Hand-over after the visit to the freight terminal operator.

They check lorry trailers and sea containers before unloading. Today a person climbs in beside loads that may have shifted. They want a wheeled inspection robot with an arm: it is driven in by remote control and passes a sensor head over the cargo. We would build 40 a year.

**Getting about**
- It rides a lift platform of 1,250 x 800 mm, and stays under 1,500 mm high with the arm folded.
- It turns round within 1.5 m and drives at 1 m/s.
- It climbs dock-leveller lips of 30 mm, with 120 mm clear under the belly.
- Dock edges stand open. It must stop by itself before one, driving either way.
- Target mass is 150 kg.

**Looking and handling**
- The head works in the dark, shows detail and measures distance.
- The camera looks level from a height of 1.75 m. At 1.5 m high it reaches 600 mm past the robot's own front.
- The head can be turned to any attitude.
- They have tools of their own with the ISO 9409-1-50-4-M6 flange. Payload is 5 kg, with the head left on.
- If power fails, the arm stays up.

**Site**
- Yards are dusty and wet: IP54.
- 48 V on board, as in their other vehicles, with three hours between charges.
- One person must be able to change the battery with the robot standing on its wheels.
- People walk beside it, so they want emergency stops at both ends and on the remote control.

**Our side**
We are a sheet-metal and machining shop with a small assembly bench. At this number there will be no hardened moulds or press tools, and two fitters build each robot.

The designer's answer:

**What the trailer floor asks**

The 30 mm lip sets the wheels. A 125 mm castor needs a push of 1.64 times its load to climb it; a 400 mm tyre needs 0.62 times. At 170 kg, with half on each axle, that is 1,370 N against 517 N. The other axle grips with 0.8 x 834 = 667 N, so the castor loses. I take four driven 400 x 120 pneumatic wheels.

Turning in 1.5 m sets the steering. With both axles steered 30° on a 629 mm wheelbase, the outer corner still sweeps a circle of about 2 m. Skid steering turns on the spot within 1.25 m and needs no pivots. It costs torque and tyre wear. Each tyre slides with 0.8 x 417 = 334 N, of which 241 N lies along the tyre; two tyres at 0.2 m ask 96 N m a side.

**Two gearmotors in a narrow tub**

One gearmotor per wheel would be simplest. But a 290 mm unit starts 83 mm inside the plate, and two facing ones need 746 mm where the tub has 432. So each side has one 750 W servo, the right one at the rear and the left one at the front. It gives 2.4 N m x 50 x 0.92 = 110 N m at 60 rpm, which is 1.26 m/s.

A short 08B chain drives the nearer axle and a long one links both axles, on 19 teeth. At the 160 N m peak the short chain pulls 160 / 0.0386 = 4.1 kN, 48 mm inside the side plate. That would twist a 4 mm plate, so the motor mount's legs run on down past the bearing housing as ribs. The gearmotor slides 16 mm to tension the short chain; a roller on a slide tensions the long one.

The spring brakes give 60 N m a side: 600 N, or 0.36 g. I estimate that the robot tips at 0.44 g with the arm out and loaded, so braking stays below that.

**Arm forward, battery aft**

With the arm's base at mid-length, the camera at 1.5 m high would reach only 495 mm past the bumpers. Moved 255 mm forward, it reaches 750 mm. The 15 kg battery therefore lies aft to balance it.

Five axes would aim a camera, but leave a tool's turn about its own axis fixed. I use six. The links are 470 and 435 mm, and the arm folds back over the deck.

**Hollow joints**

Base, shoulder and elbow share one size, the three wrists a smaller one. Each has a frameless motor round a hollow shaft and a 100:1 strain wave reducer with its own output bearing; with the circular spline as output it gives 101:1. A planetary gearbox has its gears where the wires should pass.

- Large: 2 N m x 101 x 0.7 = 141 N m, rated 140, peak 200.
- Small: rated 24, peak 50. With the tool's weight taken at the flange's face, wrist 1 holds tool, head and outer wrists at about 49 N x 0.13 m + 24 N x 0.24 m + 32 N x 0.11 m = 16 N m.

The shoulder is the tight one. I estimate 140 N m at full stretch with head and payload, and 147 in the worst wrist pose.

For power failure, a sprung pin drops between four spokes on the motor shaft. From rest a joint sags at most 90° / 101 = 0.9°. A slip clutch set at 2.1 N m guards the large reducer: 2.1 x 101 = 212 N m, half as much again as the rating.

Housings and elbow are sand-cast A356 with one core each, since die casting needs a hard mould. Carriers, flanges and tube ends are turned from 6061. The upper arm is a 90 x 2.5 tube: 147 N m over 14.6 cm³ is 10 MPa.

**The frame under the arm**

Two 4 mm S355 side plates and a folded 1.5 mm belly pan make a welded tub. Four 30 x 30 x 2 cross tubes lie over it. Four legs carry a 15 mm pedestal plate, whose arm holes are made after welding so that distortion doesn't reach them. Bumper posts end on the tub's front edge, 13 mm beside the side plates' middle, and pass a bump into the frame.

**Covers that keep water out**

The covers are 2 mm 5052, laser-cut and folded. By my estimate they weigh 12 kg; even 1 mm steel would add more than 5 kg. They split into three hoods and two turret halves, which close round the arm's foot. Ribs at the seams squeeze 6 mm foam to 4 mm. Nose, front panel, caps and scanner hood are printed in nylon, which needs no mould. The head is a welded aluminium case with a zoom camera, two lamps and a range sensor behind one window.

**Wires, stops and the dock's edge**

A 48 V, 30 Ah pack feeds the drives through a fuse, an isolator and two contactors. A 24 V converter keeps computer and safety relay alive during a stop. Power and bus cores run through the hollow joints. The head's 24 V and Ethernet cables are strapped outside, with a loop at the turret.

Stop buttons stand near the front on the deck's left edge, at the left of the tail's slope, on the pendant and on the radio's handset. All open a two-channel safety relay.

Over each tyre a sensor looks 30° down from 366 mm high and meets the floor 805 mm beyond the axle. From 1.26 m/s, 0.1 s of delay and 0.36 g take 126 + 224 = 350 mm. On a wet floor at 0.25 g it is 450 mm.

**Building and reaching it**

1. Weld and coat the frame; fit axle units, gearmotors and chains.
2. Fit fans, hatch, battery and the tray with its electrics.
3. Slide on the hoods, bolt down the arm foot, close the turret and put on the wheels.
4. Build the arm on the bench from the base out, threading the cores, and lower it into its foot. Fit the head last.

The pack slides out through a rear door. Chains are reached through the belly hatch, and safety relay and converter through a door in the turret's slope. The arm controller is worse: the rear hood and the computer must come off first. The rear chain's jack screw needs the pack out.

**Check against the brief**

- Platform 1,250 x 800: met, 1,097 x 720 over bumpers, towing eyes and tyres.
- Folded height 1,500: met, about 1,340.
- Turning within 1.5 m: met, under 1.25 m.
- 1 m/s: met, 1.26. The computer allows only 0.3 m/s unless the arm is folded.
- 30 mm lip: by calculation 517 N of the 667 N that a dry floor gives; to be tested, above all in the wet. From a standstill, with all four wheels driving, it takes a friction of tan(31.8° / 2) = 0.28. A wet floor that gives only 0.25 is therefore a miss: a tread with more grip, or a run-up, must be worked out before release.
- Belly 120 mm: met, 139 under the hatch's screw heads.
- Dock edge: 350 to 450 of 805 mm by calculation, both ways; to be tested.
- 150 kg: missed. My estimate by groups comes to about 170 kg. I see no cheap way to shed 20 kg: can the operator's lift platform take it?
- Seeing in the dark, detail and distance: lamps, zoom camera and range sensor are fitted; picture quality to be tested.
- Camera level at 1.75 m: met, 1.95. Reach of 600 mm: met, 750.
- Any attitude: the axes allow it in free space; to be tested with the head's outside cables, whose slack must follow three wrists. At the ends of the shoulder's and elbow's travel the body is in the way.
- ISO tool flange: met with the head off, since the head uses the same bolts.
- 5 kg with the head on: missed. The head covers the flange and has no mount for a tool, and at full stretch the shoulder would hold 147 N m against a rating of 140. With the head off it holds about 147 - 24 x 1.14 = 120 N m. The head needs a bracket with a second tool flange; its weight and the tool's longer lever may ask no more than the 24 - 16 = 8 N m that wrist 1 has left. With a tool there, the arm controller must be set to keep wrist 1 within 0.65 m of the shoulder, measured level, instead of 0.905 m: that takes at least 105 N x 0.255 m = 27 N m off the shoulder. The camera sits 0.29 m ahead of that wrist and the bumpers 0.32 m ahead of the base, so it still reaches 0.65 + 0.29 - 0.32 = 0.62 m past them.
- Arm stays up: met from rest. Stopped at the large joints' full 150° a second, loaded and stretched, it would run on by an estimated 19°. That is 0.38 m at the head, so the arm controller holds these joints to a third, 50° a second: 19° / 9 + 0.9° = 3°.
- IP54: to be tested.
- 48 V: met. Three hours: 1,440 Wh allows 480 W on average; to be tested.
- Battery change on its wheels: met. One person draws the 15 kg pack, 230 x 100 mm, by its handle through a 242 x 108 mm opening.
- Emergency stops: met. The front button stands 147 mm in from the bumpers' ends. On the deck behind the turret, the rear one would be 375 mm in; on the tail's slope it is 199 mm in and faces whoever stands behind. Lower down, the frame leaves no room for its 36 mm body. Both are on the left. The radio has the remote stop's contacts, and is bought with a handset that has a stop button.
- Driving by remote control: not shown. The handset is listed with no more than that button; its driving controls and picture must be specified, and its range tried inside a steel container.
- Our shop: met for tooling, since our own pieces are cut, folded, machined, sand-cast or printed. Whether two fitters can build it isn't shown; their hours and lifts, above all the arm's, have to be worked out.

Some weak spots stay open. There is no suspension, so on a twisted floor only the tyres give; how much load each wheel then keeps for grip and braking must be worked out before release. The side arches' edges clear the tyres' rounded shoulders by only about 15 mm, so stones can catch there; that is to be tried in the yard. The base at the end of its travel uses 0.92 m of the head cables' 1 m loop; that is to be tried on the first arm, with the shoulder swinging too.

**Not yet fit for a tool beside the head**

The model that follows doesn't have the bracket that the operator's tools need. Still to be worked out are a place for it that leaves the window and the cables free, and its weight and lever within wrist 1's 8 N m. The release waits for it.

design.py (build123d, millimetres) builds the pieces and their assembly, and ends with product, the parts list, where each made piece names the folder of its shop programs. Its other words: bodies: what moves as one, the first standing still; joins: how the copies of a body hold; joints: a tree, each at 0 in the pose drawn; stops: copies that meet at the end of a range; couples: gears, screws, belts and cables; rolls: how it runs on the floor; cables: drawn only; order: each copy with the way it comes from, and how far; show: about six seconds of the product at work; along: threaded on before the wire is fixed; yearly: how many are made in a year; spec: the ratings, loads, sizes and flows of such a product; drives: what moves each axis; tools: tool points with their payload. Part 1 of 5:

FILE: design.py
"""Wheeled cargo-inspection robot: a skid-steered carrier with a six-axis collaborative arm and a sensor head."""

import math
from collections import defaultdict, namedtuple
from functools import cache

from build123d import *


# ---------------------------------------------------------------- wheels and drive
TYRE_D, TYRE_W, TREAD, LUGS = 400, 120, 9, 20
TRACK = 600
CHAIN_PITCH, ROLLER_D, CHAIN_H, CHAIN_INSIDE, CHAIN_W = 12.7, 8.5, 11.8, 7.75, 16  # ISO 606 08B-1
TEETH, LONG_LINKS, SHORT_LINKS = 19, 118, 42
SPROCKET_D, SPROCKET_T, SPROCKET_HUB, SPROCKET_L = 82.4, 7.2, 60, 28
PITCH_R = CHAIN_PITCH / 2 / math.sin(math.pi / TEETH)
WHEELBASE = (LONG_LINKS - TEETH) / 2 * CHAIN_PITCH
MOTOR_RISE = (SHORT_LINKS - TEETH) / 2 * CHAIN_PITCH
AXLE_X, AXLE_Z = WHEELBASE / 2, TYRE_D / 2
RIM_D, RIM_LIP, RIM_W, RIM_T = 178, 200, 92, 3
HUB_D, HUB_FLANGE, HUB_T, WHEEL_PCD = 66, 122, 10, 100  # three M10 on a 100 circle
# Along an axle, sizes count outward from the side plate's outer face.
AXLE_D, COLLAR_D, KEY_W, KEY_H, KEY_L, LONG_KEY, KEY_SUNK = 25, 30, 8, 7, 25, 50, 4  # DIN 6885 keys
BEARING_D, BEARING_W, END_FLOAT, SEAL_D, SEAL_W = 52, 15, 0.2, 55, 7  # NJ 205 roller bearings: 27 kN static, against 12 kN at peak torque in a skid
BLOCK_D, BLOCK_FLANGE, BLOCK_T, BLOCK_PCD, BLOCK_END = 66, 104, 16, 84, 66
INNER_BEARING, SHORT_SPACER = -4, 16
OUTER_BEARING = INNER_BEARING + BEARING_W + SPROCKET_L
SPROCKET_FACE = INNER_BEARING - SHORT_SPACER
AXLE_END = SPROCKET_FACE - 2 * SPROCKET_L
HUB_BACK, HUB_FACE, HUB_FLOOR, HUB_END = 70, 86, 106, 112
END_WASHER_D, END_WASHER_T = 34, 4
SPROCKET_KEY, HUB_KEY = SPROCKET_FACE - SPROCKET_L, (HUB_BACK + HUB_FLOOR) / 2
KEYWAYS = ((SPROCKET_KEY, LONG_KEY), (HUB_KEY, KEY_L))
GEARBOX, GEARBOX_PILOT, GEARBOX_PCD, MOTOR_SQUARE, GEARMOTOR_L = 90, 80, 100, 80, 290
GEARBOX_TURN, GEARBOX_CHAMFER = 45, 6  # it stands on a corner, so that a key passes the chain to all four screws
GEAR_RATIO, WHEEL_RATED, WHEEL_PEAK, WHEEL_SPEED = 50, 110, 160, 360  # 2.4 N m x 50 x 0.92, at 3000 rpm; turning on the spot takes 96 N m at a friction of 0.8
WHEEL_BRAKE = 1.1  # N m at the motor, 60 a side: it stops at 0.36 g, and the robot tips at 0.44 g with the arm out and loaded
MOUNT_DEEP, MOUNT_W, MOUNT_Y, MOTOR_PLATE_T, MOTOR_NECK = 83, 150, (-75, 78), 4, 35
MOUNT_SLIDE, MOUNT_MIDDLE = 16, 6  # from 2 under a new chain's place to 14 over it: that takes up 28 mm, more than the two links that can then come out
MOUNT_RIB, MOUNT_HEEL, MOUNT_TOE = (68, 50), -174, -195  # the legs run on as ribs, so deep at the top and at the heel; their toes end over the floor's weld
CHAIN_WAY, CHAIN_WAY_R, CHAIN_WAY_TOP = (44, 24), 8, -84  # room in the ribs for the long chain, slack or lifted
WINDOW_D, JACK_BLOCK, JACK_OUT, JACK_L = 130, (30, 12, 18), 9.5, 35
SHOE_D, SHOE_RIB, SHOE_L, SHOE_HUB, SHOE_HUB_L = 56, (7, 2.5), 22, 30, 27.5
SHOE_X, SHOE_LIFT = AXLE_X - 110, 75  # the whole lift takes up 28 mm of chain, more than the two links that can then come out
SLIDE, SLIDE_FOOT, SLIDE_SCREWS, WEAR_STRIP = (30, 210, 8), 20, (75, 100), (310, 22, 3)

# ---------------------------------------------------------------- frame
SIDE_Y, SIDE_T, PLATE, THIN, TUB_Z, FRAME_Z = 220, 4, 5, 1.5, 144, 468
TUBE, TUBE_WALL, TUBE_R, BAR_T = 30, 2, 3, 4
CROSS_X = (-360, -150, 150, 360)
STRAP_X, STRAP_Y, STRAP_T, HATCH_SIDE_X, TAIL_SCREW_Y = (-410, -200), 131, 3, (-85, 85), 166
BELLY_FLAT, TAIL_SCREW_Z, HATCH_T, HATCH_RIM, HATCH_OPENING = 430, 345, 3, 29, (264, 374)
POST_L, PEDESTAL_T, TRAY_T, TRAY_NUT_Y = 250, 15, 3, 290
TRAY_X, TRAY_Y, TRAY_WINDOW = (-300, 165), 300, (70, 20, 90, 70)
BATTERY, BATTERY_X, RUNNER_X, RUNNER_Y = (440, 230, 100), -225, (-485, -165), 65  # the pack lies aft, where it balances the arm
DOOR_OPENING, DOOR_RIM, DOOR_Z, DOOR_BUFFER, DOOR_BUFFER_Y = (242, 108), 22, 227, (30, 50), 92
EYES, EYE_D, EYE_LUG = ((476, 161), (-508, 200)), 16, 34  # towing and lifting eyes at both ends of each side plate
RELEASE_Y, RELEASE_TRAVEL, LOW_SENSOR_Y = -180, 15, 150
FLOOR_SENSOR, FLOOR_LENS, FLOOR_DIP, FLOOR_SCREW, FLOOR_LEAD = (32, 14, 30), (485, 325, 366), 30, 8, 16  # each beam meets the floor 805 beyond its axle
BRACKET_L, FLOOR_WINDOW, FLOOR_WINDOW_Z = 122, (28, 16), 361
FAN, FAN_T, FAN_HOLES, FAN_Z, FILTER_T = 80, 25, 71.5, 256, 5

# ---------------------------------------------------------------- covers
SKIN, GAP, RELIEF = 2, 0.5, 1.5
HALF, END, DECK, ROOF = 352, 495, 585, 775
SLOPE_X, TAIL_Z, HEM, SKIRT, ARCH_R, ARCH_FOOT = -302, 386, 305, 243, 205, 270
SEAM_REAR, SEAM_FRONT, SEAM = -115, 250, 1.5
HULL_SCREWS = [-146 + 115 * k for k in range(5)]
TURRET_SCREWS, TURRET_SCREW_Z = [131 + 68 * k for k in range(4)], 648
TURRET_FOOT, TURRET_TOP, TURRET_CORNER, TURRET_FRONT = -67, 124, 378, 408
DECK_OPENING, DECK_OPENING_Y = (-30, 378), 300
NOSE_Y, NOSE_TIP, NOSE_WALL, NOSE_CAMERA_Z, NOSE_CAMERA_W = 160, 482, 3, 705, 44
FASCIA_X, FASCIA_Y, FASCIA_Z, FASCIA_FOOT = 532, 230, (345, 505), 300
PANEL_Y, PANEL_Z, PANEL_D = 170, (348, 502), 17
BUMPER, BUMPER_Y, BUMPER_Z, BUMPER_STUD, BUMPER_POST = (40, 40), 205, 465, 23, 30
SWITCH_X, SWITCH_Y = (-262, -205, 425), 313  # on the deck's left edge: isolator, reset and front stop
TAIL_STOP = (560, 335)  # height and y of the rear stop, on the hood's slope; lower down, its body would meet the frame's rim
FUSE_OPENING, FUSE_AT, FUSE_RIM = (136, 92), (-210, 220), 16
SERVICE_OPENING, SERVICE_Z, SERVICE_RIM, GLAND_Y = (600, 180), 685, 16, 333  # the door in the turret's slope, and the glands beside it
SWITCH_NECKS, STOP_TRAVEL = (32, 16, 24), 4  # isolator, buttons and charging socket are each fixed in one hole
FRONT_SCREW_Y = 325
TREAD_HEM = 342  # over the treads the end walls stop here, more than 20 from the tyres
AERIAL, AERIAL_AT = (50, 12), (-200, -305)  # a flat one, under the arm's sweep
STEM_L = 16  # the M12 stems of sonars and aerial
VISOR_W, VISOR_X, VISOR_TOP = 110, (-366, -308), 598
PENDANT, PENDANT_AT, PENDANT_TILT, PENDANT_R, PENDANT_SEAM = (250, 330, 52), (-165, 0, 648), 12, 22, 1.5
CRADLE_X, CRADLE_Y, CRADLE_W, MAGNET = (-265, -120), 125, 50, (20, 5)

# ---------------------------------------------------------------- seals
FOAM, SEAL_GAP = 3, 2  # closed-cell foam is squeezed by a third: so thick, in such a gap; twice both between ribs
HATCH_FOAM, HATCH_SEAL_W = 2.2, 9  # in a recess as deep as the belly pan is thick
RUBBER_T, RUBBER_GAP, BONDED_T, BUSH_SQUEEZE = 1, 0.8, 1, 0.6  # solid rubber is squeezed by an eighth to a fifth
RIM_H, RIM_REAR, COAMING_H, COAMING_REAR, TAPE_W = 18, -365, 20, -43, 15
HOOD_RIB, TURRET_RIB, FOOT_SEAL_D = 18, 9, 200

# ---------------------------------------------------------------- arm
BASE_X, UPPER_ARM, FOREARM, ELBOW_SIDE = 255, 470, 435, 62
SLEW, UPPER_ANGLE, FORE_ANGLE = -22, 187.5, 38
FOOT_D, FOOT_T, FOOT_H, FOOT_PCD = 160, 15, 30, 136
ELBOW_STUB, ELBOW_DOME, TOOL_FACE = 78, 48, 75
TOOL_PCD, TOOL_D, TOOL_BORE = 50, 63, 31.5  # ISO 9409-1-50-4-M6
CAP_SLANT, CAP_WALL = 17, 2.5
COLLAR, WEAR_T, WEAR_GAP, WEB, RING_T, SLEEVE = 2.5, 1, 1.2, 5, 1.5, 20
PIN_D, PIN_L, PIN_Z, PIN_SLOT = 4, 10, -4, 7  # the spring pin that clocks each coupling
CROSS_PIN_L, CROSS_PIN_HOLE = 6, 4.1  # the solid pins of the tubes' ends, and their holes in the tubes
DOWEL_D, DOWEL_L = 6, 16
STRAP_EYE, STRAP_SPREAD = 4.6, 24  # the head's two cables: their height over the tubes, and the angle between them
RACE_W, RACE_LIP, POST, BOARD_T, NOTCH_R, NOSE_GAP = 7, 1.5, 15, 1.6, 6, 1
STAR_T, SPOKES, SPOKE_TIP, SPOKE_FILLET, STAR_AIR = 1.5, 4, 2, 4, 1  # the brake disc
CLUTCH_L, FRICTION_T, CLUTCH_SPRING, CLUTCH_PLAY, FLAT_DEEP = 7, 0.5, (3, 1.5, 2.7), 0.25, 1  # its slip clutch; the spring's width, fitted and free height
# Flat snap rings, DIN 9925 on a shaft and DIN 9926 in a bore, by their seat: groove diameter, the ring's width and its thickness
SNAP_RINGS = {20: (19.2, 1.75, 1.2), 23: (22.2, 1.75, 1.2), 25: (24, 1.75, 1.2), 28: (27, 2.3, 1.5), 32: (33.2, 2.3, 1.5), 37: (38.2, 2.3, 1.5)}
GROOVE_PLAY, RING_OPENING = 0.1, 5
# The 12 V coil pulls in on 48 V for 50 ms (820 ampere-turns, 1.3 N across the stroke, against a spring of 0.4 N), and then holds on a quarter of it.
SOLENOID_D, SOLENOID_L, BRAKE_PIN, BRAKE_STROKE, BRAKE_CLEAR, BRAKE_PULL = 11, 13, 3, 2.5, 0.7, 1.3
SOLENOID_NOSE = CLUTCH_L + RACE_W + RACE_LIP - STAR_T - STAR_AIR  # as long as the end plate is thick
OUTPUT_SEAL_W, OUTPUT_SEAT, ROTOR_SEAL_W, STEADY_L, WAVE_T = 7, 7.5, 4, 8, 1  # lip seals, the guard tube's bush, and the wave washer as fitted
LEAD_SLOT, LEAD_SLOT_R, BULKHEAD_HOLE, PANEL_HOLE = 10, 3.5, 24, 12.3
PLUG_PITCH, PLUG_REACH, PLUG_PEG, CORE_D, SIGNAL_D = 3, 16.6, 4.32, 1.5, 1.8  # Micro-Fit 3.0: from the first row of pins to the mated plug's end, and to the peg
POST_ANGLES, BRAKE_ANGLE, READER_ANGLES, LEAD_ANGLE = (60, 180, 300), 120, (240, 0), 90
HEAD, HEAD_BACK, HEAD_DROP, BACK_SUNK, BEZEL, WINDOW_T = (258, 150, 220), 46, 51, 4, 34, 3
REDUCTION = 101  # 100 to 1 with the flexspline held and the circular spline as output


class Joint:
    """One size of arm joint. z runs along its axis from the output to the cap, x along the stub, whose axis is at z = 0."""

    def __init__(self, **sizes):
        vars(self).update(sizes)
        self.end = -self.out + COLLAR + WEAR_GAP  # the housing's open end
        self.spline = -self.out + WEB  # the reducer's output face
        self.back = self.spline + self.reducer_l
        self.seat = self.back + self.adapter  # the housing's inner flange
        self.floor = self.seat + 1  # of the motor carrier
        self.rotor = self.floor + 4
        self.stack = self.rotor + 2
        self.star = self.stack + self.stack_l + self.overhang + STAR_AIR
        self.shoulder = self.star - FRICTION_T  # of the rotor shaft, under the clutch
        self.spring = self.star + STAR_T + FRICTION_T
        self.under = self.star + STAR_T + STAR_AIR  # the end plate's lower face
        self.plate = self.star + CLUTCH_L  # where its bearing starts
        self.rim = self.plate + 2.5
        self.deck = self.plate + RACE_W + RACE_LIP  # top of the end plate
        self.board = self.deck + POST
        self.post_top = self.board + BOARD_T + POST
        self.post_r = self.stator_d / 2 + 3
        self.cup_r = self.stator_d / 2 + 6
        self.reader_r = self.encoder_d / 2 + 0.4
        self.star_seat = self.race[0] + 3  # the rotor shaft's step under the brake disc
        self.flats = self.star_seat - 2 * FLAT_DEEP  # on that step: they drive the friction washers
        self.nose = self.spline - ROTOR_SEAL_W + NOSE_GAP  # the rotor shaft's end, in its seal
        self.wire_r = self.stator_d / 2 + 8.5  # the harness passes the motor here


LARGE = Joint(
    name="Large", barrel=126, bore=116, mouth=116, out=62, top=81, slant=42, crown=(66, 55, 79),
    stub=78, stub_d=114, band=112, socket=102, spigot=14, hollow=86, radial=(5, 12), window=(50, 30),
    reducer_d=110, reducer_l=33, ring_l=19, ring_pcd=102, spline_d=85, spline_pcd=77, flex_d=63, screws=(12, 16), screw=4, long=35, short=12,  # size 25
    adapter=5, flange=11, pilot=93, stator_d=76, stack_l=26, overhang=5, gap_d=52, rotor_bore=38,
    race=(25, 37, 28.8), shaft_bore=19.5, guard=(18, 15), star_d=(64, 36), spoke=8, brake_r=30, encoder_d=36, board_d=92, lead_hole=16,
    output_seal=(100, 120), rotor_seal=(24, 32), cores=3, wire=2.4, motor_plug=44, preload=(2.1, 120), clutch=330,
    tube=(90, 2.5), flare=24, rated=140, peak=200, slips=2.1, speed=150)  # 2 N m x 101 x 0.7; the reducer bears 140 on average and 204 at a start; the arm controller allows a third of the speed
SMALL = Joint(
    name="Small", barrel=86, bore=77, mouth=80.6, out=49, top=66, slant=32, crown=(47, 32, 64.5),
    stub=59, stub_d=82, band=80, socket=72, spigot=12, hollow=60, radial=(4, 10), window=(32, 25),
    reducer_d=80, reducer_l=26.5, ring_l=15, ring_pcd=74, spline_d=60, spline_pcd=54, flex_d=43, screws=(12, 12), screw=3, long=25, short=10,  # size 17
    adapter=4, flange=8, pilot=67, stator_d=50, stack_l=14, overhang=4, gap_d=35, rotor_bore=26,
    race=(20, 32, 23.8), shaft_bore=16, guard=(15, 12.5), star_d=(46, 30), spoke=6, brake_r=21, encoder_d=30, board_d=66, lead_hole=13,
    output_seal=(68, 82), rotor_seal=(19, 27), cores=2, wire=1.5, motor_plug=33, preload=(2.5, 60), clutch=65,
    tube=(76, 2), flare=14, rated=24, peak=50, slips=0.33, speed=180)

# ---------------------------------------------------------------- sizes that follow
INSIDE_Y = SIDE_Y - SIDE_T
RAIL_Y = HALF - SKIN - BAR_T
RAIL_Z = FRAME_Z + TUBE / 2
RAIL_X = (CROSS_X[0] - TUBE / 2, END - SKIN)
RIM_Z = FRAME_Z + TUBE + RIM_H
LEG_Y = RAIL_Y - POST_L - TUBE / 2
PEDESTAL_Z = FRAME_Z + TUBE + POST_L
SHOULDER_Z = PEDESTAL_Z + PEDESTAL_T + FOOT_H + LARGE.out
TRAY_Z = FRAME_Z + TUBE + 1  # on the heads of its rivet nuts
FLOOR_Z = TUB_Z + THIN
BATTERY_Z = FLOOR_Z + TUBE
FOOT_SEAL_T = (ROOF - SKIN - PEDESTAL_Z - PEDESTAL_T) * FOAM / SEAL_GAP
SLIP, SPIGOT_PLAY, GLUE = 0.04, 0.1, 0.06  # play of a turned pilot, of a spigot in a casting, and gap of a bonded seat
PRESS, HARD_PRESS, K6 = 0.02, 0.035, 0.01  # interference of a bearing in its housing, of a hub on a ground shaft, and of a bearing on one
RING_GRIP, SEAL_GRIP, BUSH_GRIP = 1.7, 0.3, 0.03  # rubber is drawn into its seat: a flat ring and a lip seal by so much of their diameter, a bush by this share
PITCH = {3: 0.5, 4: 0.7, 5: 0.8, 6: 1, 8: 1.25, 10: 1.5}
CLEAR = {3: 3.4, 4: 4.5, 5: 5.5, 6: 6.6, 8: 9, 10: 11}
UP, DOWN = (Align.CENTER, Align.CENTER, Align.MIN), (Align.CENTER, Align.CENTER, Align.MAX)


# ================================================================ features that many pieces share
# places: at the mouth, z pointing out of the metal; kind: drill, ream, tap (through), blind (tapped) or dowel (blind, reamed); mouth: a countersink's diameter
Holes = namedtuple("Holes", "places d depth kind mouth", defaults=("drill", 0))


def facing(at, way, x=None):
    """A place whose z points that way."""
    return Location(Plane(at, x_dir=x, z_dir=way))


def around(pcd, angles, z, way=1):
    """Places on a bolt circle, looking up or down."""
    return [Rot(0, 0, a) * Pos(pcd / 2, 0, z) * Rot(0 if way > 0 else 180, 0, 0) for a in angles]


def evenly(count, first=0):
    return [first + 360 * k / count for k in range(count)]


def rod(d, z0, z1, mode=Mode.ADD):
    with Locations((0, 0, min(z0, z1))):
        Cylinder(d / 2, abs(z1 - z0), align=UP, mode=mode)


def block(x, y, z, mode=Mode.ADD):
    """A box between two values on each axis."""
    with Locations((sum(x) / 2, sum(y) / 2, sum(z) / 2)):
        Box(abs(x[1] - x[0]), abs(y[1] - y[0]), abs(z[1] - z[0]), mode=mode)


def drill(*groups):
    for holes in groups:
        with Locations(*holes.places):
            rod(holes.d, 0.5 * (holes.kind != "blind"), -holes.depth, Mode.SUBTRACT)
            if holes.kind == "dowel":  # the drill goes 0.5 deeper than the reamer, and leaves its point
                pilot = holes.d - 0.2
                rod(pilot, 0, -holes.depth - 0.5, Mode.SUBTRACT)
                with Locations(Pos(0, 0, -holes.depth - 0.5) * Rot(180, 0, 0)):
                    Cone(pilot / 2, 0, 0.3 * pilot, align=UP, mode=Mode.SUBTRACT)
            if holes.kind == "blind":  # the tapping drill goes three pitches deeper
                rod(holes.d - PITCH[holes.d], 0, -holes.depth - 3 * PITCH[holes.d], Mode.SUBTRACT)
            if holes.mouth:
                with Locations((0, 0, (holes.d - holes.mouth) / 2)):
                    Cone(holes.d / 2, holes.mouth / 2 + 0.3, (holes.mouth - holes.d) / 2 + 0.3, align=UP, mode=Mode.SUBTRACT)


def threads(*groups):
    return [{"male": False, "d": h.d, "pitch": PITCH[h.d], "from": p.position, "to": (p * Pos(0, 0, -h.depth)).position}
            for h in groups if h.kind in ("tap", "blind") for p in h.places]


def chamfered(corners):
    """An outline whose corners (u, v, c) are broken by c."""
    points = []
    for before, corner, after in zip(corners[-1:] + corners[:-1], corners, corners[1:] + corners[:1]):
        at = Vector(corner[:2])
        points += [at + (Vector(other[:2]) - at).normalized() * corner[2] for other in (before, after)] if len(corner) > 2 else [at]
    return [(p.X, p.Y) for p in points]


def outline(corners, plane=Plane.XZ):
    """A sketch of straight sides; on XZ it is the half section (r, z) of a turned piece."""
    points = chamfered(corners)
    if sum(a[0] * b[1] - a[1] * b[0] for a, b in zip(points, points[1:] + points[:1])) < 0:
        points.reverse()
    with BuildSketch(plane) as sketch:
        Polygon(*points, align=None)
    return sketch.sketch


def bush_section(outer, inner, length, edge=0.5):
    return [(inner / 2, 0, edge), (outer / 2, 0, edge), (outer / 2, length, edge), (inner / 2, length, edge)]


def turned(section, *holes):
    with BuildPart() as piece:
        revolve(outline(section), Axis.Z)
        drill(*holes)
    return piece.part


def strip(points, t, plane):
    """The section of a folded strip: its left face runs through points, and each bend has an inside radius of t."""
    points = [Vector(p) for p in points]
    ways = [(b - a).normalized() for a, b in zip(points, points[1:])]
    other = beside(points, t)
    with BuildSketch(plane) as sketch:
        Polygon(*(other + points[::-1]), align=None)
        for k in range(1, len(points) - 1):
            left_turn = ways[k - 1].cross(ways[k]).Z > 0
            for corner, radius in ((points[k], t if left_turn else 2 * t), (other[k], 2 * t if left_turn else t)):
                fillet(sketch.vertices().sort_by_distance(corner)[0], radius)
    return sketch.sketch


def beside(points, distance):
    """A line of straight pieces, moved to its right."""
    points = [Vector(p) for p in points]
    rights = [(b - a).normalized().cross(Vector(0, 0, 1)) for a, b in zip(points, points[1:])]
    return [p + (a + b) * (distance / (1 + a.dot(b))) for p, a, b in zip(points, rights[:1] + rights, rights + rights[-1:])]


def band(points, outer, inner, plane):
    """The sketch between two lines that run on the right of points, at those distances."""
    return outline([(p.X, p.Y) for p in beside(points, outer) + beside(points, inner)[::-1]], plane)


def folded(base, flanges, inside, t=SKIN):
    """A folded cover from the sharp outlines of its outer faces. A flange is (outline, number of the face it hangs on, 0 for the base),
    and its first two points lie on the fold. Bends have an inside radius of t, and a round relief where two of them meet."""
    # Corner seams and reliefs are TIG-welded shut and ground after folding; they are drawn open
    faces = [[Vector(p) for p in points] for points in (base, *(f[0] for f in flanges))]
    middles = [sum(f, Vector()) / len(f) for f in faces]
    normals = [Face(Wire.make_polygon(f)).normal_at() for f in faces]
    normals = [n if n.dot(Vector(inside) - m) > 0 else -n for n, m in zip(normals, middles)]

    def set_back(points, origin, way):
        kept = []
        for p, q in zip(points, points[1:] + points[:1]):
            a, b = (p - origin).dot(way), (q - origin).dot(way)
            kept += [p] * (a > -1e-6) + ([p + (q - p) * (a / (a - b))] if a * b < -1e-9 else [])
        return kept

    folds = []
    for k, (points, parent) in enumerate(flanges, 1):
        a, along = Vector(points[0]), (Vector(points[1]) - Vector(points[0])).normalized()
        back, on = [w if w.dot(middles[i] - a) > 0 else -w for i in (parent, k) for w in [along.cross(normals[i])]]
        angle = (-back).get_angle(on)
        setback = 2 * t * math.tan(math.radians(angle) / 2)
        faces[parent], faces[k] = set_back(faces[parent], a + back * setback, back), set_back(faces[k], a + on * setback, on)
        folds.append((parent, k, a + back * setback, a + on * setback, along, back, angle))
    edge = lambda i, origin, along: sorted((p - origin).dot(along) for p in faces[i] if (p - origin).cross(along).length < 1e-4)
    corners = [(i, p) for i, f in enumerate(faces) for p in f if sum(fold[0] == i and (p - fold[2]).cross(fold[4]).length < 1e-4 for fold in folds) > 1]
    bends = []
    for parent, k, start, stop, along, back, angle in folds:
        ends = [s + way * RELIEF * any((start + along * s - p).length < 1e-4 for _, p in corners) for s, way in zip(edge(parent, start, along), (1, -1))]
        low, high, n = max(ends[0], edge(k, stop, along)[0]), min(ends[1], edge(k, stop, along)[-1]), normals[parent]
        cut = Face(Wire.make_polygon([start + along * low, start + along * high, start + along * high + n * t, start + along * low + n * t]))
        bends.append(Solid.revolve(cut, angle, Axis(start + n * 2 * t, n.cross(back))))
    walls = [Solid.extrude(Face(Wire.make_polygon(f)), n * t) for f, n in zip(faces, normals)]
    for i, p in corners:
        walls[i] = walls[i].cut(Solid.make_cylinder(RELIEF, t + 2, Plane(p - normals[i], z_dir=normals[i])))
    return walls[0].fuse(*bends, *walls[1:]).clean()


# ================================================================ standard parts
HEADS = {"ISO4762": {3: (5.5, 3, 2.5), 4: (7, 4, 3), 6: (10, 6, 5), 8: (13, 8, 6), 10: (16, 10, 8)},  # across, high, key
         "ISO7380": {4: (7.6, 2.2, 2.5), 5: (9.5, 2.75, 3), 6: (10.5, 3.3, 4), 10: (17.5, 5.5, 6)},
         "ISO10642": {4: (8.96, 2.48, 2.5), 5: (11.2, 3.1, 3)},
         "TAPPING": {3.5: (6.6, 2.9, 2.5)}}


@cache
def make_screw(standard, d, length):
    across, high, key = HEADS[standard][d]
    head = {"ISO4762": [(d / 2, 0), (across / 2, 0), (across / 2, high, d / 10), (0, high)],
            "ISO7380": [(d / 2, 0), (across / 2, 0), (across / 2, 0.15 * high), (0.45 * across, 0.4 * high), (0.2 * across, high), (0, high)],
            "ISO10642": [(d / 2, -high), (across / 2, 0), (0, 0)],
            "TAPPING": [(d / 2, 0), (across / 2, 0), (across / 2, high, 1), (0, high)]}[standard]
    with BuildPart() as screw:
        revolve(outline([(0, -length), (d / 2, -length, min(0.12 * d, 0.6)), *head]), Axis.Z)
        with BuildSketch(Plane.XY.offset(head[-1][1])):
            RegularPolygon(key / 2, 6, major_radius=False)
        extrude(amount=-0.55 * high, mode=Mode.SUBTRACT)
    return screw.part


@cache
def make_ring(outer, inner, length):
    """Washers, bearing rings, seals and other plain rings."""
    with BuildPart() as ring:
        rod(outer, 0, length)
        rod(inner, 0, length, Mode.SUBTRACT)
    return ring.part


@cache
def make_dowel(d, length):
    return turned([(0, 0), (d / 2, 0, d / 10), (d / 2, length, d / 10), (0, length)])


@cache
def make_disc(d, thickness):
    return turned([(0, 0), (d / 2, 0), (d / 2, thickness), (0, thickness)])


@cache
def make_standoff():
    with BuildPart() as standoff:
        with BuildSketch():
            RegularPolygon(5.5 / 2, 6, major_radius=False)
        extrude(amount=POST)
        rod(3, 0, -12)
        rod(3, POST, POST - 12, Mode.SUBTRACT)
    return standoff.part


@cache
def make_rivet_nut():
    # Drawn as it is before it is set
    return turned([(2.8, 1), (5, 1), (5, 0), (3.5, 0), (3.5, -9, 0.4), (2.5, -9), (2.5, -3.5), (2.8, -3.5)])


@cache
def make_gland():
    with BuildPart() as gland:
        revolve(outline([(3.1, -8), (6, -8), (6, 5.5), (8.3, 5.5), (8.3, 17), (6, 22), (3.1, 22)]), Axis.Z)
        with BuildSketch():
            RegularPolygon(7.5, 6, major_radius=False)
            Circle(5, mode=Mode.SUBTRACT)
        extrude(amount=3.5)
    return gland.part


NUTS = {"Lock nut": ("ISO4035 M12x1.5", 12, 18, 6, 0), "Jam nut": ("ISO4035 M8", 8, 13, 4, 0),  # thread, across flats, high, nylon collar
        "Nut M6": ("ISO7040 M6", 6, 10, 5.2, 1.8), "Nut M4": ("ISO10511 M4", 4, 7, 3.2, 1.8)}
CLINCH_HOLE = 5.4


@cache
def make_nut(name):
    _, d, flats, high, collar = NUTS[name]
    with BuildPart() as nut:
        with BuildSketch():
            RegularPolygon(flats / 2, 6, major_radius=False)
        extrude(amount=high)
        rod(0.9 * flats, 0, high + collar)
        rod(d, 0, high + collar, Mode.SUBTRACT)
    return nut.part


@cache
def make_clinch_nut():
    return turned([(2, -0.9), (CLINCH_HOLE / 2, -0.9), (CLINCH_HOLE / 2, 0), (3.95, 0), (3.95, 2), (2, 2)])


# ================================================================ arm couplings
# A coupling's origin is the middle of the socket's face, z points out of the socket, x to the clocking pin.
def radial_places(j, d):
    return [Rot(0, 0, a) * Pos(d / 2, 0, -j.spigot / 2) * Rot(0, 90, 0) for a in evenly(6, 30)]


def socket_holes(j, at):
    return Holes([at * p for p in radial_places(j, j.band)], CLEAR[j.radial[0]], (j.band - j.socket) / 2 + 0.5, "drill", HEADS["ISO10642"][j.radial[0]][0] + 0.6)


def spigot_holes(j, at):
    wall = (j.socket - j.hollow) / 2 + 0.3
    return [Holes([at * p for p in radial_places(j, j.socket)], j.radial[0], wall, "tap"),
            Holes([at * facing((j.socket / 2, 0, PIN_Z), (1, 0, 0))], PIN_D, wall)]


def pin_slot(j, at):
    with Locations(at):
        block((j.socket / 2 - 1, j.band / 2 + 1), (-PIN_D / 2 - 0.05, PIN_D / 2 + 0.05), (-PIN_SLOT, 1), Mode.SUBTRACT)


def machined_socket(j, at):
    """Bore, the band for the flat ring, the pin's slot and six countersunk holes."""
    r, deep = j.socket / 2, j.spigot + 0.5
    add(at * turned([(0, 1), (r + 1.5, 1), (r, -0.5), (r, -deep), (0, -deep)]), mode=Mode.SUBTRACT)
    add(at * Pos(0, 0, -j.spigot) * make_ring(j.band + 20, j.band, j.spigot + 1), mode=Mode.SUBTRACT)
    pin_slot(j, at)
    drill(socket_holes(j, at))


def stub_socket(length):
    return facing((length, 0, 0), (1, 0, 0), (0, 1, 0))


def slanted(j, above=0):
    """The plane in which the housing meets its cap."""
    return Plane(Pos(0, 0, j.slant) * Rot(0, -CAP_SLANT, 0) * Pos(0, 0, above))


def blend_stub(casting, radius):
    """Rounds the curved seam between a barrel and its stub."""
    fillet([e for e in casting.edges() if e.geom_type == GeomType.BSPLINE], radius)


# ================================================================ arm joints: housing and cap
def ring_places(j, z, way=1):
    """The screws that hold the flexspline."""
    return around(j.ring_pcd, evenly(j.screws[0], 180 / j.screws[0]), z, way)


def spline_places(j, z, way=1):
    """The screws between circular spline and output flange."""
    return around(j.spline_pcd, evenly(j.screws[1], 180 / j.screws[1]), z, way)


def housing_holes(j):
    return Holes(ring_places(j, j.seat, -1), j.screw, j.flange, "tap")


def housing_skin(j, stock=0):
    with BuildPart() as skin:
        with Locations(Rot(0, 0, 180)):
            rod(j.barrel, -j.barrel, j.barrel)
        with Locations(Rot(0, 90, 0)):
            rod(j.stub_d, 0, j.stub + stock)
        blend_stub(skin, 3)
    return skin.part


def stub_room(j, reach):
    """The cored hollow of the stub, and the cable window from it into the barrel."""
    with BuildPart() as room:
        with Locations(Rot(0, 90, 0)):
            rod(j.socket - 4, 0, reach)
        with Locations(Rot(0, 0, 180)):
            rod(j.bore + 8, -j.barrel, j.barrel, Mode.SUBTRACT)
        room.part = room.solids().sort_by(Axis.X)[-1]
        blend_stub(room, 2)
        low = j.seat + j.flange + 1
        with BuildSketch(Plane.YZ.offset(j.bore / 2 - 12)):
            with Locations((0, (low + j.window[1]) / 2)):
                RectangleRounded(j.window[0], j.window[1] - low, 8)
        extrude(amount=(j.barrel - j.bore) / 2 + 16)
    return room.part


def housing(j):
    r, top, seal, shoulder = j.pilot / 2, j.seat + j.flange, j.output_seal[1] / 2, j.end + OUTPUT_SEAT
    with BuildPart() as casting:
        add(housing_skin(j))
        split(bisect_by=Plane.XY.offset(j.end), keep=Keep.TOP)
        with Locations(slanted(j).location):
            Box(3 * j.barrel, 2 * j.barrel, 2 * j.barrel, align=UP, mode=Mode.SUBTRACT)
        revolve(outline([(0, j.end), (seal + 0.5, j.end), (seal, j.end + 0.5), (seal, shoulder), (j.mouth / 2, shoulder), (j.mouth / 2, j.seat), (r, j.seat, 0.5),
                         (r, top), (j.bore / 2, top), (j.bore / 2, j.top), (0, j.top)]), Axis.Z, mode=Mode.SUBTRACT)
        add(stub_room(j, j.stub), mode=Mode.SUBTRACT)
        machined_socket(j, stub_socket(j.stub))
        drill(housing_holes(j))
    return casting.part


def post_places(j, z, way=1):
    return around(2 * j.post_r, POST_ANGLES, z, way)


def cap_body(j, wall):
    straight, r, z = j.crown
    with BuildPart() as body:
        with BuildSketch(Plane.XZ):
            with BuildLine():
                Polyline((0, j.top - wall), (0, 0), (j.barrel / 2 - wall, 0), (j.barrel / 2 - wall, straight))
                TangentArc((j.barrel / 2 - wall, straight), (r - wall / 4, z - wall), tangent=(0, 1))
                TangentArc((0, j.top - wall), (r - wall / 4, z - wall), tangent=(1, 0))
            make_face()
        revolve(axis=Axis.Z)
    return body.part


def cap(j):
    lip = j.bore - 1.8
    with BuildPart() as rim:  # a thick rim on the gasket, and a lip inside the housing
        rod(j.barrel - CAP_WALL, 0, j.top)
        split(bisect_by=slanted(j, SEAL_GAP), keep=Keep.TOP)
        rod(lip, 0, j.top)
        rod(lip - 3, 0, j.top, Mode.SUBTRACT)
        split(bisect_by=slanted(j, -2), keep=Keep.TOP)
        split(bisect_by=slanted(j, SEAL_GAP + 2), keep=Keep.BOTTOM)
    with BuildPart() as bosses:
        with Locations(*post_places(j, j.post_top)):
            rod(10, 0, j.top)
        add(cap_body(j, 1), mode=Mode.INTERSECT)
    with BuildPart() as cover:
        add(cap_body(j, 0))
        add(cap_body(j, CAP_WALL), mode=Mode.SUBTRACT)
        split(bisect_by=slanted(j, SEAL_GAP), keep=Keep.TOP)
        add([rim.part, bosses.part])
        with Locations(*post_places(j, j.post_top)):
            rod(CLEAR[3], 0, 2, Mode.SUBTRACT)
            rod(6.4, 2, j.top, Mode.SUBTRACT)
    return cover.part


def gasket(j):
    stretch = 1 / math.cos(math.radians(CAP_SLANT))
    with BuildPart() as ring:
        with BuildSketch():
            Ellipse(stretch * (j.barrel / 2 - 0.3), j.barrel / 2 - 0.3)
            Ellipse(stretch * (j.bore / 2 - 0.3), j.bore / 2 - 0.3, mode=Mode.SUBTRACT)
        extrude(amount=FOAM)
    return ring.part


# ================================================================ arm joints: the inside
def carrier_section(j):
    """The adapter plate between reducer and housing, with the stator's cup. The front bearing slides in its seat, on a wave washer."""
    race, boss, cup, low = (j.race[1] + SLIP / 2) / 2, j.race[1] / 2 + 3, j.cup_r, j.floor - RACE_W - WAVE_T
    spline, pilot, stator = (j.spline_d - SLIP) / 2, (j.pilot - SPIGOT_PLAY) / 2, (j.stator_d + GLUE) / 2
    return [(race - 1.5, low - RACE_LIP), (boss, low - RACE_LIP, 0.5), (boss, j.back - 1.5), (spline, j.back - 1.5, 0.4), (spline, j.back),
            (j.reducer_d / 2, j.back, 0.3), (j.reducer_d / 2, j.seat, 0.3), (pilot, j.seat), (pilot, j.seat + 4, 0.5), (cup, j.seat + 4), (cup, j.rim, 0.3),
            (stator, j.rim, 0.5), (stator, j.stack), (stator - 1.2, j.stack), (stator - 1.2, j.floor), (race, j.floor, 0.3), (race, low), (race - 1.5, low)]


def lead_slot(j, inner, z0, z1):
    """The motor's leads lie in it, sunk below the cup's outside, so that they pass the housing's pilot bore untouched."""
    with BuildSketch(Plane.XY.offset(z0)) as slot:
        with PolarLocations(inner + LEAD_SLOT, 1, LEAD_ANGLE):
            RectangleRounded(2 * LEAD_SLOT, LEAD_SLOT, LEAD_SLOT_R)
    extrude(slot.sketch, z1 - z0, mode=Mode.SUBTRACT)


def carrier_slot(j):
    return j.stator_d / 2 - 5, j.stack + j.stack_l, j.rim


def carrier_holes(j):
    return [Holes(ring_places(j, j.back, -1), CLEAR[j.screw], j.adapter), Holes(post_places(j, j.rim), 3, 7, "blind")]


def motor_carrier(j):
    with BuildPart() as cup:
        revolve(outline(carrier_section(j)), Axis.Z)
        drill(*carrier_holes(j))
        lead_slot(j, *carrier_slot(j))
    return cup.part


def shaft_seats(j):
    """Diameter, from and to of the ground seats: lip seal and wave generator, front bearing, brake disc, rear bearing."""
    return [(j.rotor_seal[0] + HARD_PRESS, j.nose, j.spline + 11), (j.race[0] + K6, j.spline + 11, j.floor), (j.star_seat, j.shoulder, j.plate), (j.race[0] + K6, j.plate, j.deck + 1)]


def shaft_section(j):
    cam, seat, step = (d / 2 for d, *_ in shaft_seats(j)[:3])
    bore, rotor, tail, steady, top = j.shaft_bore / 2, (j.rotor_bore - GLUE) / 2, (j.race[0] - 1 - GLUE) / 2, j.guard[0] / 2 + 1, j.deck + 5
    return [(bore, j.nose, 0.3), (cam, j.nose, 0.6), (cam, j.spline + 11), (seat, j.spline + 11, 0.2), (seat, j.floor), (step, j.floor), (step, j.floor + 1.5),
            (rotor + 1.5, j.floor + 1.5), (rotor + 1.5, j.rotor), (rotor, j.rotor), (rotor, j.shoulder, 0.3), (step, j.shoulder), (step, j.plate, 0.3),
            (seat, j.plate), (seat, j.deck + 1, 0.2), (tail, j.deck + 1), (tail, top, 0.3), (steady, top, 0.3), (steady, top - STEADY_L), (bore, top - STEADY_L)]


# seat: the diameter that it is cut in; ring: where the snap ring starts, which lies against the piece that it holds
Groove = namedtuple("Groove", "seat d start width ring")


def groove(seat, face):
    """Over that face on a shaft, under it in a bore."""
    d, _, thick = SNAP_RINGS[seat]
    ring = face if d < seat else face - thick
    return Groove(seat, d, ring - GROOVE_PLAY * (d < seat), thick + GROOVE_PLAY, ring)


def cut_grooves(*grooves):
    for g in grooves:
        mouth = g.seat + math.copysign(1, g.seat - g.d)
        add(Pos(0, 0, g.start) * make_ring(max(mouth, g.d), min(mouth, g.d), g.width), mode=Mode.SUBTRACT)


@cache
def make_snap_ring(seat):
    d, wide, thick = SNAP_RINGS[seat]
    other = d + math.copysign(2 * wide, seat - d)
    with BuildPart() as ring:
        add(make_ring(max(d, other), min(d, other), thick))
        block((0, seat), (-RING_OPENING / 2, RING_OPENING / 2), (0, thick), Mode.SUBTRACT)
    return ring.part


def shaft_grooves(j):
    """One ring shuts the clutch, the other holds the rear bearing's inner ring."""
    return [groove(j.star_seat, j.spring + CLUTCH_SPRING[1] + FRICTION_T), groove(j.race[0], j.plate + RACE_W)]


def rotor_shaft(j):
    with BuildPart() as shaft:
        revolve(outline(shaft_section(j)), Axis.Z)
        cut_grooves(*shaft_grooves(j))
        for side in (-1, 1):
            block((side * j.flats / 2, side * j.flats), (-j.flats, j.flats), (j.shoulder, j.plate), Mode.SUBTRACT)
    return shaft.part


def steady_bush(j):
    """In the rotor shaft's tail: it centres the guard tube right under the absolute encoder's ring."""
    return make_ring(j.guard[0] + 2 + HARD_PRESS, j.guard[0], STEADY_L)


def rotor_race(j, outer):
    """One ring of a rotor's deep groove bearing; the row of balls is drawn as a bead on the inner ring"""
    (bore, outside, shoulder), middle, air = [d / 2 for d in j.race], RACE_W / 2, 0.1 * outer
    back, land = outside if outer else bore, shoulder + air
    return turned([(back, 0), (land, 0), (land, middle - 1.5), (land + 1.5, middle), (land, middle + 1.5), (land, RACE_W), (back, RACE_W)])


def wave_washer(j):
    # Drawn as a plain ring of its fitted height
    return make_ring(j.race[1] - 0.4, j.race[1] - 5, WAVE_T)


def lip_seal(bore, outside, width):
    """Its open side looks toward +z."""
    r, out = bore / 2, (outside + SEAL_GRIP) / 2
    return turned([(r, 0), (out, 0), (out, width, 0.3), (out - 1.2, width), (out - 1.2, 1.5), (r + 1.8, 1.5), (r + 1.8, width - 0.5), (r + 0.8, width - 0.5), (r, width - 1.5)])


def star(j):
    """The brake disc: a light star of spring steel, squeezed between bronze washers. When the pin falls in at full speed, a spoke springs and takes up
    the disc's own 0.11 J (small: 0.06) at 1120 MPa, with 1 kN on a pin that bears 3; the clutch slips and takes the rest.
    A large joint slips at 212 N m, 1.5 times its rated torque, and at 303 with the reducer's friction, which bears 369 for a moment (small: 33, 48 and 143)."""
    tip, hub = j.star_d
    with BuildPart() as disc:
        with BuildSketch() as shape:
            Circle(hub / 2)
            with PolarLocations(0, SPOKES, start_angle=180 / SPOKES):
                Polygon((hub / 2 - 1, -j.spoke / 2), (tip / 2, -SPOKE_TIP / 2), (tip / 2, SPOKE_TIP / 2), (hub / 2 - 1, j.spoke / 2), align=None)
            fillet([v for v in shape.vertices() if abs(math.hypot(v.X, v.Y) - hub / 2) < 0.01 and abs(v.Y) > 0.01], SPOKE_FILLET)
            Circle((j.star_seat + CLUTCH_PLAY) / 2, mode=Mode.SUBTRACT)
        extrude(amount=STAR_T)
    return disc.part


def clutch_d(j):
    """Outside and bore of the clutch's spring and washers."""
    return j.star_seat + CLUTCH_PLAY + 2 * CLUTCH_SPRING[0], j.star_seat + CLUTCH_PLAY


def friction_washer(j):
    outside, bore = clutch_d(j)
    with BuildPart() as washer:
        rod(outside, 0, FRICTION_T)
        with BuildSketch():
            Circle(bore / 2)
            Rectangle(j.flats + CLUTCH_PLAY, outside, mode=Mode.INTERSECT)
        extrude(amount=FRICTION_T, mode=Mode.SUBTRACT)
    return washer.part


def clutch_spring(j):
    # Drawn as a plain ring of its fitted height
    return make_ring(*clutch_d(j), CLUTCH_SPRING[1])


def end_plate_section(j):
    race, pilot, outer = (j.race[1] - PRESS) / 2, j.stator_d / 2, j.cup_r
    return [(race, j.under, 0.3), (pilot, j.under, 0.5), (pilot, j.rim), (outer, j.rim), (outer, j.deck, 0.3),
            (race - 1.5, j.deck), (race - 1.5, j.plate + RACE_W), (race, j.plate + RACE_W)]


def end_plate_groove(j):
    """The rear bearing lies between this ring and the lip, and so takes the wave generator's thrust (160 N at most) both ways."""
    return groove(j.race[1], j.plate)


def reader_screws(j, z=0):
    return [Pos(j.reader_r + 5.2, y, z) for y in (-5.8, 5.8)]


def end_plate_holes(j):
    return [Holes(post_places(j, j.deck), CLEAR[3], j.deck - j.rim),
            Holes(around(2 * j.brake_r, [BRAKE_ANGLE], j.deck), 6, SOLENOID_NOSE, "tap"),
            Holes([Rot(0, 0, a) * p for a in READER_ANGLES for p in reader_screws(j, j.deck)], 3, 7, "blind")]


def end_plate_slot(j):
    return j.stator_d / 2 - 1, j.under, j.deck


def end_plate(j):
    with BuildPart() as plate:
        revolve(outline(end_plate_section(j)), Axis.Z)
        cut_grooves(end_plate_groove(j))
        drill(*end_plate_holes(j))
        lead_slot(j, *end_plate_slot(j))
    return plate.part


def output_section(j):
    """In the coupling's coordinates: spigot, bright collar, the output seal's track, the pilot for the circular spline, and the rotor seal's seat."""
    spigot, pilot, track, seat, top = (j.socket - SPIGOT_PLAY) / 2, (j.spline_d + SLIP) / 2, j.output_seal[0] / 2, j.rotor_seal[1] / 2, WEB + OUTPUT_SEAL_W - 1
    return [(j.hollow / 2, -j.spigot, 0.3), (spigot, -j.spigot, 0.8), (spigot, 0), (j.barrel / 2, 0, 0.3), (j.barrel / 2, COLLAR, 0.3),
            (track, COLLAR), (track, top, 1), (pilot, top, 0.5), (pilot, WEB), (seat, WEB, 0.4), (seat, 0, 0.2), (j.hollow / 2, 0)]


def output_holes(j):
    return [Holes(spline_places(j, WEB), CLEAR[j.screw], WEB), *spigot_holes(j, Pos())]


def guard_section(j):
    """Comes back through the rotor shaft: it carries the absolute encoder's ring against a shoulder, and keeps the wires off the shaft.
    A wide flange squares it on the output flange, and the steady bush holds its other end."""
    outer, inner, length = (j.guard[0] - SLIP) / 2, j.guard[1] / 2, j.out + j.deck + 12
    pilot, seat = (j.rotor_seal[1] - SLIP) / 2, (j.guard[0] - 1 - SLIP / 2) / 2
    return [(inner, -2, 0.6), (pilot + 3.5, -2, 0.3), (pilot + 3.5, 0), (pilot, 0), (pilot, WEB - ROTOR_SEAL_W, 0.2), (outer, WEB - ROTOR_SEAL_W),
            (outer, length - 5), (seat, length - 5), (seat, length, 0.3), (inner, length, 0.3)]


def board_sockets(j):
    """Where the leads leave their plugs. The three power plugs lie on the drive board, the two signal plugs stand on it, the others hang under it."""
    at = lambda angle, x, y=0: Vector(x, y).rotate(Axis.Z, angle)
    return {"stub": at(0, j.wire_r - 6, -2), "hollow": at(0, -6.5, -9.5 - j.cores * PLUG_PITCH / 2), "motor": at(LEAD_ANGLE, j.motor_plug),
            "stub signals": at(0, j.wire_r - 13, 9), "hollow signals": at(0, -14.5, -1), "brake": at(BRAKE_ANGLE, j.brake_r + 1, 12),
            "speed": at(READER_ANGLES[0], j.reader_r + 7), "angle": at(READER_ANGLES[1], j.reader_r + 7, -12)}


def board_pegs(j):
    """Holes for the pegs of the Micro-Fit sockets; the large motor's socket is an MR30, which has none."""
    sockets, back = board_sockets(j), PLUG_REACH - PLUG_PEG
    return [sockets["stub"] - (back, 0), sockets["hollow"] - (back, 0)] + [sockets["motor"] - (0, back)] * (j is SMALL)


def board(j):
    with BuildPart() as plate:
        with BuildSketch():
            Circle(j.board_d / 2)
            Circle(j.lead_hole / 2, mode=Mode.SUBTRACT)  # like the guard tube, it passes a Micro-Fit plug with its latch: 13.3 across for 2 x 3, 12.2 for 2 x 2
            with Locations((j.board_d / 2, 0)):
                Circle(NOTCH_R, mode=Mode.SUBTRACT)  # the wires come up here from the stub
            with Locations(*post_places(j, 0)):
                Circle(1.6, mode=Mode.SUBTRACT)
            with Locations(*board_pegs(j)):
                Circle(1.5, mode=Mode.SUBTRACT)
        extrude(amount=BOARD_T)
    return plate.part


def flexspline(j):
    """Hat-shaped flexspline with the crossed roller bearing's outer ring."""
    r, flex, low, race = j.spline_d / 2, j.flex_d / 2, j.back - j.ring_l, j.back - j.ring_l / 2 - 2
    return turned([(flex - 0.6, j.spline + 2), (flex, j.spline + 2), (flex, j.back - 2.6), (r + 0.2, j.back - 2.6), (r + 0.2, race + 2.1), (r + 2.3, race),
                   (r + 0.2, race - 2.1), (r + 0.2, low), (j.reducer_d / 2, low, 0.3), (j.reducer_d / 2, j.back, 0.3), (r, j.back), (r, j.back - 2), (flex - 0.6, j.back - 2)],
                  Holes(ring_places(j, j.back), CLEAR[j.screw], j.ring_l))


def spline_holes(j):
    return Holes(spline_places(j, WEB, -1), j.screw, j.short - WEB + 1, "blind")


def circular_spline(j):
    """With the crossed roller bearing's inner ring, in the coupling's coordinates."""
    r, teeth, top, race = j.spline_d / 2, j.flex_d / 2 + 0.2, WEB + j.reducer_l - 3.5, WEB + j.reducer_l - j.ring_l / 2 - 2
    return turned([(teeth, WEB), (r, WEB, 0.3), (r, race - 2), (r + 2, race), (r, race + 2), (r, top), (teeth + 1.5, top), (teeth + 1.5, WEB + 12), (teeth, WEB + 12)], spline_holes(j))


def wave_generator(j):
    r, bore = j.flex_d / 2 - 0.8, j.race[0] / 2 - 0.5
    return turned([(bore, 0), (r, 0), (r, 9), (r - 1.5, 9), (r - 1.5, 8), (r - 5, 8), (r - 5, 9), (bore, 9)])


def windings(j):
    with BuildPart() as heads:
        for z in (-j.overhang, j.stack_l):
            with Locations((0, 0, z)):
                add(turned(bush_section(j.stator_d - 3.6, j.gap_d + 2.6, j.overhang, 1)))
    return heads.part


def reader(j, high):
    """An encoder's read head: a foot for two screws, and a tower that faces the ring."""
    with BuildPart() as head:
        block((j.reader_r, j.reader_r + 10), (-9, 9), (0, 3))
        block((j.reader_r, j.reader_r + 10), (-2.5, 2.5), (0, high))
        drill(Holes(reader_screws(j, 3), CLEAR[3], 3))
    return head.part

@cache
def make_solenoid():
    """Its M6 nose is screwed through the end plate, which so guides the pin close to the spokes."""
    r, pin = SOLENOID_D / 2, BRAKE_PIN / 2 + 0.03
    return turned([(pin, -SOLENOID_NOSE), (3, -SOLENOID_NOSE), (3, 0), (r, 0), (r, SOLENOID_L, 0.5), (0, SOLENOID_L), (0, 6 + BRAKE_STROKE), (2.55, 6 + BRAKE_STROKE), (2.55, 1), (pin, 1)])


@cache
def make_brake_pin():
    """Drawn released: the coil holds it up, against the spring inside the solenoid. The motor first backs the spoke off it."""
    tip = BRAKE_CLEAR - STAR_AIR - SOLENOID_NOSE
    return turned([(0, tip), (BRAKE_PIN / 2, tip, 0.3), (BRAKE_PIN / 2, 1 + BRAKE_STROKE), (2.5, 1 + BRAKE_STROKE), (2.5, 6 + BRAKE_STROKE), (0, 6 + BRAKE_STROKE)])


# ================================================================ arm links
def tube_end_section(j):
    spigot, sleeve = (j.socket - SPIGOT_PLAY) / 2, j.tube[0] / 2 - j.tube[1] - 0.15
    inner = sleeve - 3
    neck = [(inner, j.flare), (j.hollow / 2, 3)] if inner < j.hollow / 2 else [(inner, 3), (j.hollow / 2, 0)]
    return [(j.hollow / 2, -j.spigot, 0.3), (spigot, -j.spigot, 0.8), (spigot, 0), (j.band / 2 + RING_T, 0, 0.3), (j.band / 2 + RING_T, 4), (j.tube[0] / 2, j.flare - 2),
            (j.tube[0] / 2, j.flare), (sleeve, j.flare), (sleeve, j.flare + SLEEVE, 0.8), (inner, j.flare + SLEEVE, 0.5), *neck]


def cross_pins(r, z):
    """Two solid pins clock each end in its tube, and hold it if the glue should fail. They are pressed into the sleeve while the glue is wet, which seals them in the tube"""
    return [facing((side * r, 0, z), (side, 0, 0)) for side in (-1, 1)]


def tube_end_holes(j):
    return [*spigot_holes(j, Pos()), Holes(cross_pins(j.tube[0] / 2 - j.tube[1], j.flare + SLEEVE / 2), PIN_D, 3.5, "ream")]


def tube_holes(j, length):
    return Holes([p for z in (SLEEVE / 2, length - SLEEVE / 2) for p in cross_pins(j.tube[0] / 2, z)], CROSS_PIN_HOLE, j.tube[1] + 0.3)


def arm_tube(j, length):
    with BuildPart() as tube:
        rod(j.tube[0], 0, length)
        rod(j.tube[0] - 2 * j.tube[1], 0, length, Mode.SUBTRACT)
        drill(tube_holes(j, length))
    return tube.part


UPPER_TUBE = UPPER_ARM - 2 * (LARGE.stub + LARGE.flare)
FORE_TUBE = FOREARM - ELBOW_STUB - SMALL.stub - 2 * SMALL.flare
ELBOW_SOCKET = facing((0, 0, -ELBOW_SIDE), (0, 0, -1), (1, 0, 0))


def elbow_body(wall, low):
    r, high = LARGE.stub_d / 2 - wall, ELBOW_DOME - wall
    with BuildPart() as body:
        with BuildSketch(Plane.XZ):
            with BuildLine():
                Polyline((0, high), (0, low), (r, low), (r, high - r))
                RadiusArc((r, high - r), (0, high), -r)
            make_face()
        revolve(axis=Axis.Z)
    return Rot(0, 0, 180) * body.part


def elbow_skin(stock=0):
    with BuildPart() as skin:
        add(elbow_body(0, -ELBOW_SIDE - stock))
        with Locations(Rot(0, 90, 0)):
            rod(SMALL.stub_d, 0, ELBOW_STUB + stock)
        blend_stub(skin, 4)
    return skin.part


def elbow_room(reach=0):
    with BuildPart() as room:
        add(elbow_body((LARGE.stub_d - LARGE.socket) / 2 + 2, -ELBOW_SIDE - reach))
        with Locations(Rot(0, 90, 0)):
            rod(SMALL.socket - 4, 0, ELBOW_STUB + reach)
    return room.part


@cache
def make_elbow():
    with BuildPart() as elbow:
        add(elbow_skin())
        add(elbow_room(1), mode=Mode.SUBTRACT)
        machined_socket(LARGE, ELBOW_SOCKET)
        machined_socket(SMALL, stub_socket(ELBOW_STUB))
    return elbow.part


def foot_section(j=LARGE):
    """In the coupling's coordinates."""
    return [(j.socket / 2 - 3, -FOOT_H, 0.5), (FOOT_D / 2, -FOOT_H, 0.5), (FOOT_D / 2, FOOT_T - FOOT_H, 2), (j.band / 2, FOOT_T - FOOT_H), (j.band / 2, 0, 0.3),
            (j.socket / 2, 0, 0.5), (j.socket / 2, -j.spigot - 0.5), (j.socket / 2 - 3, -j.spigot - 0.5)]


FOOT_BOLTS, FOOT_DOWELS, FOOT_SINK = evenly(4, 45), (0, 180), 8.5
FOOT_SLOT = 7.5  # one dowel hole is a slot toward the other: the round one locates the foot and the slot clocks it


def foot_holes():
    return [Holes(around(FOOT_PCD, FOOT_BOLTS, FOOT_T - FOOT_H), CLEAR[8], FOOT_T), Holes(around(FOOT_PCD, FOOT_BOLTS, FOOT_T - FOOT_H), 14, FOOT_SINK, "flat"),
            Holes(around(FOOT_PCD, FOOT_DOWELS, FOOT_T - FOOT_H), DOWEL_D + 0.02, FOOT_T, "ream"), socket_holes(LARGE, Pos())]


@cache
def make_arm_foot():
    with BuildPart() as foot:
        revolve(outline(foot_section()), Axis.Z)
        pin_slot(LARGE, Pos())
        bolts, sinks, dowels, radial = foot_holes()
        with BuildSketch(dowels.places[0]):
            SlotOverall(FOOT_SLOT, dowels.d)
        extrude(amount=-FOOT_T, mode=Mode.SUBTRACT)
        drill(bolts, sinks, dowels._replace(places=dowels.places[1:]), radial)
    return foot.part


TOOL_L = TOOL_FACE - SMALL.out


def tool_flange_section(j=SMALL):
    return [(TOOL_BORE / 2, -TOOL_L, 0.5), (TOOL_D / 2, -TOOL_L, 0.5), (TOOL_D / 2, 7 - TOOL_L), (j.band / 2, 7 - TOOL_L, 2), (j.band / 2, 0, 0.3),
            (j.socket / 2, 0, 0.5), (j.socket / 2, -j.spigot - 0.5), (TOOL_BORE / 2, -j.spigot - 0.5, 0.5)]


def tool_flange_holes():
    thick = TOOL_L - SMALL.spigot - 0.5
    return [Holes(around(TOOL_PCD, evenly(4, 45), -TOOL_L, -1), 6, thick, "tap"), Holes(around(TOOL_PCD, [0], -TOOL_L, -1), DOWEL_D, DOWEL_L / 2 + 0.5, "dowel"), socket_holes(SMALL, Pos())]
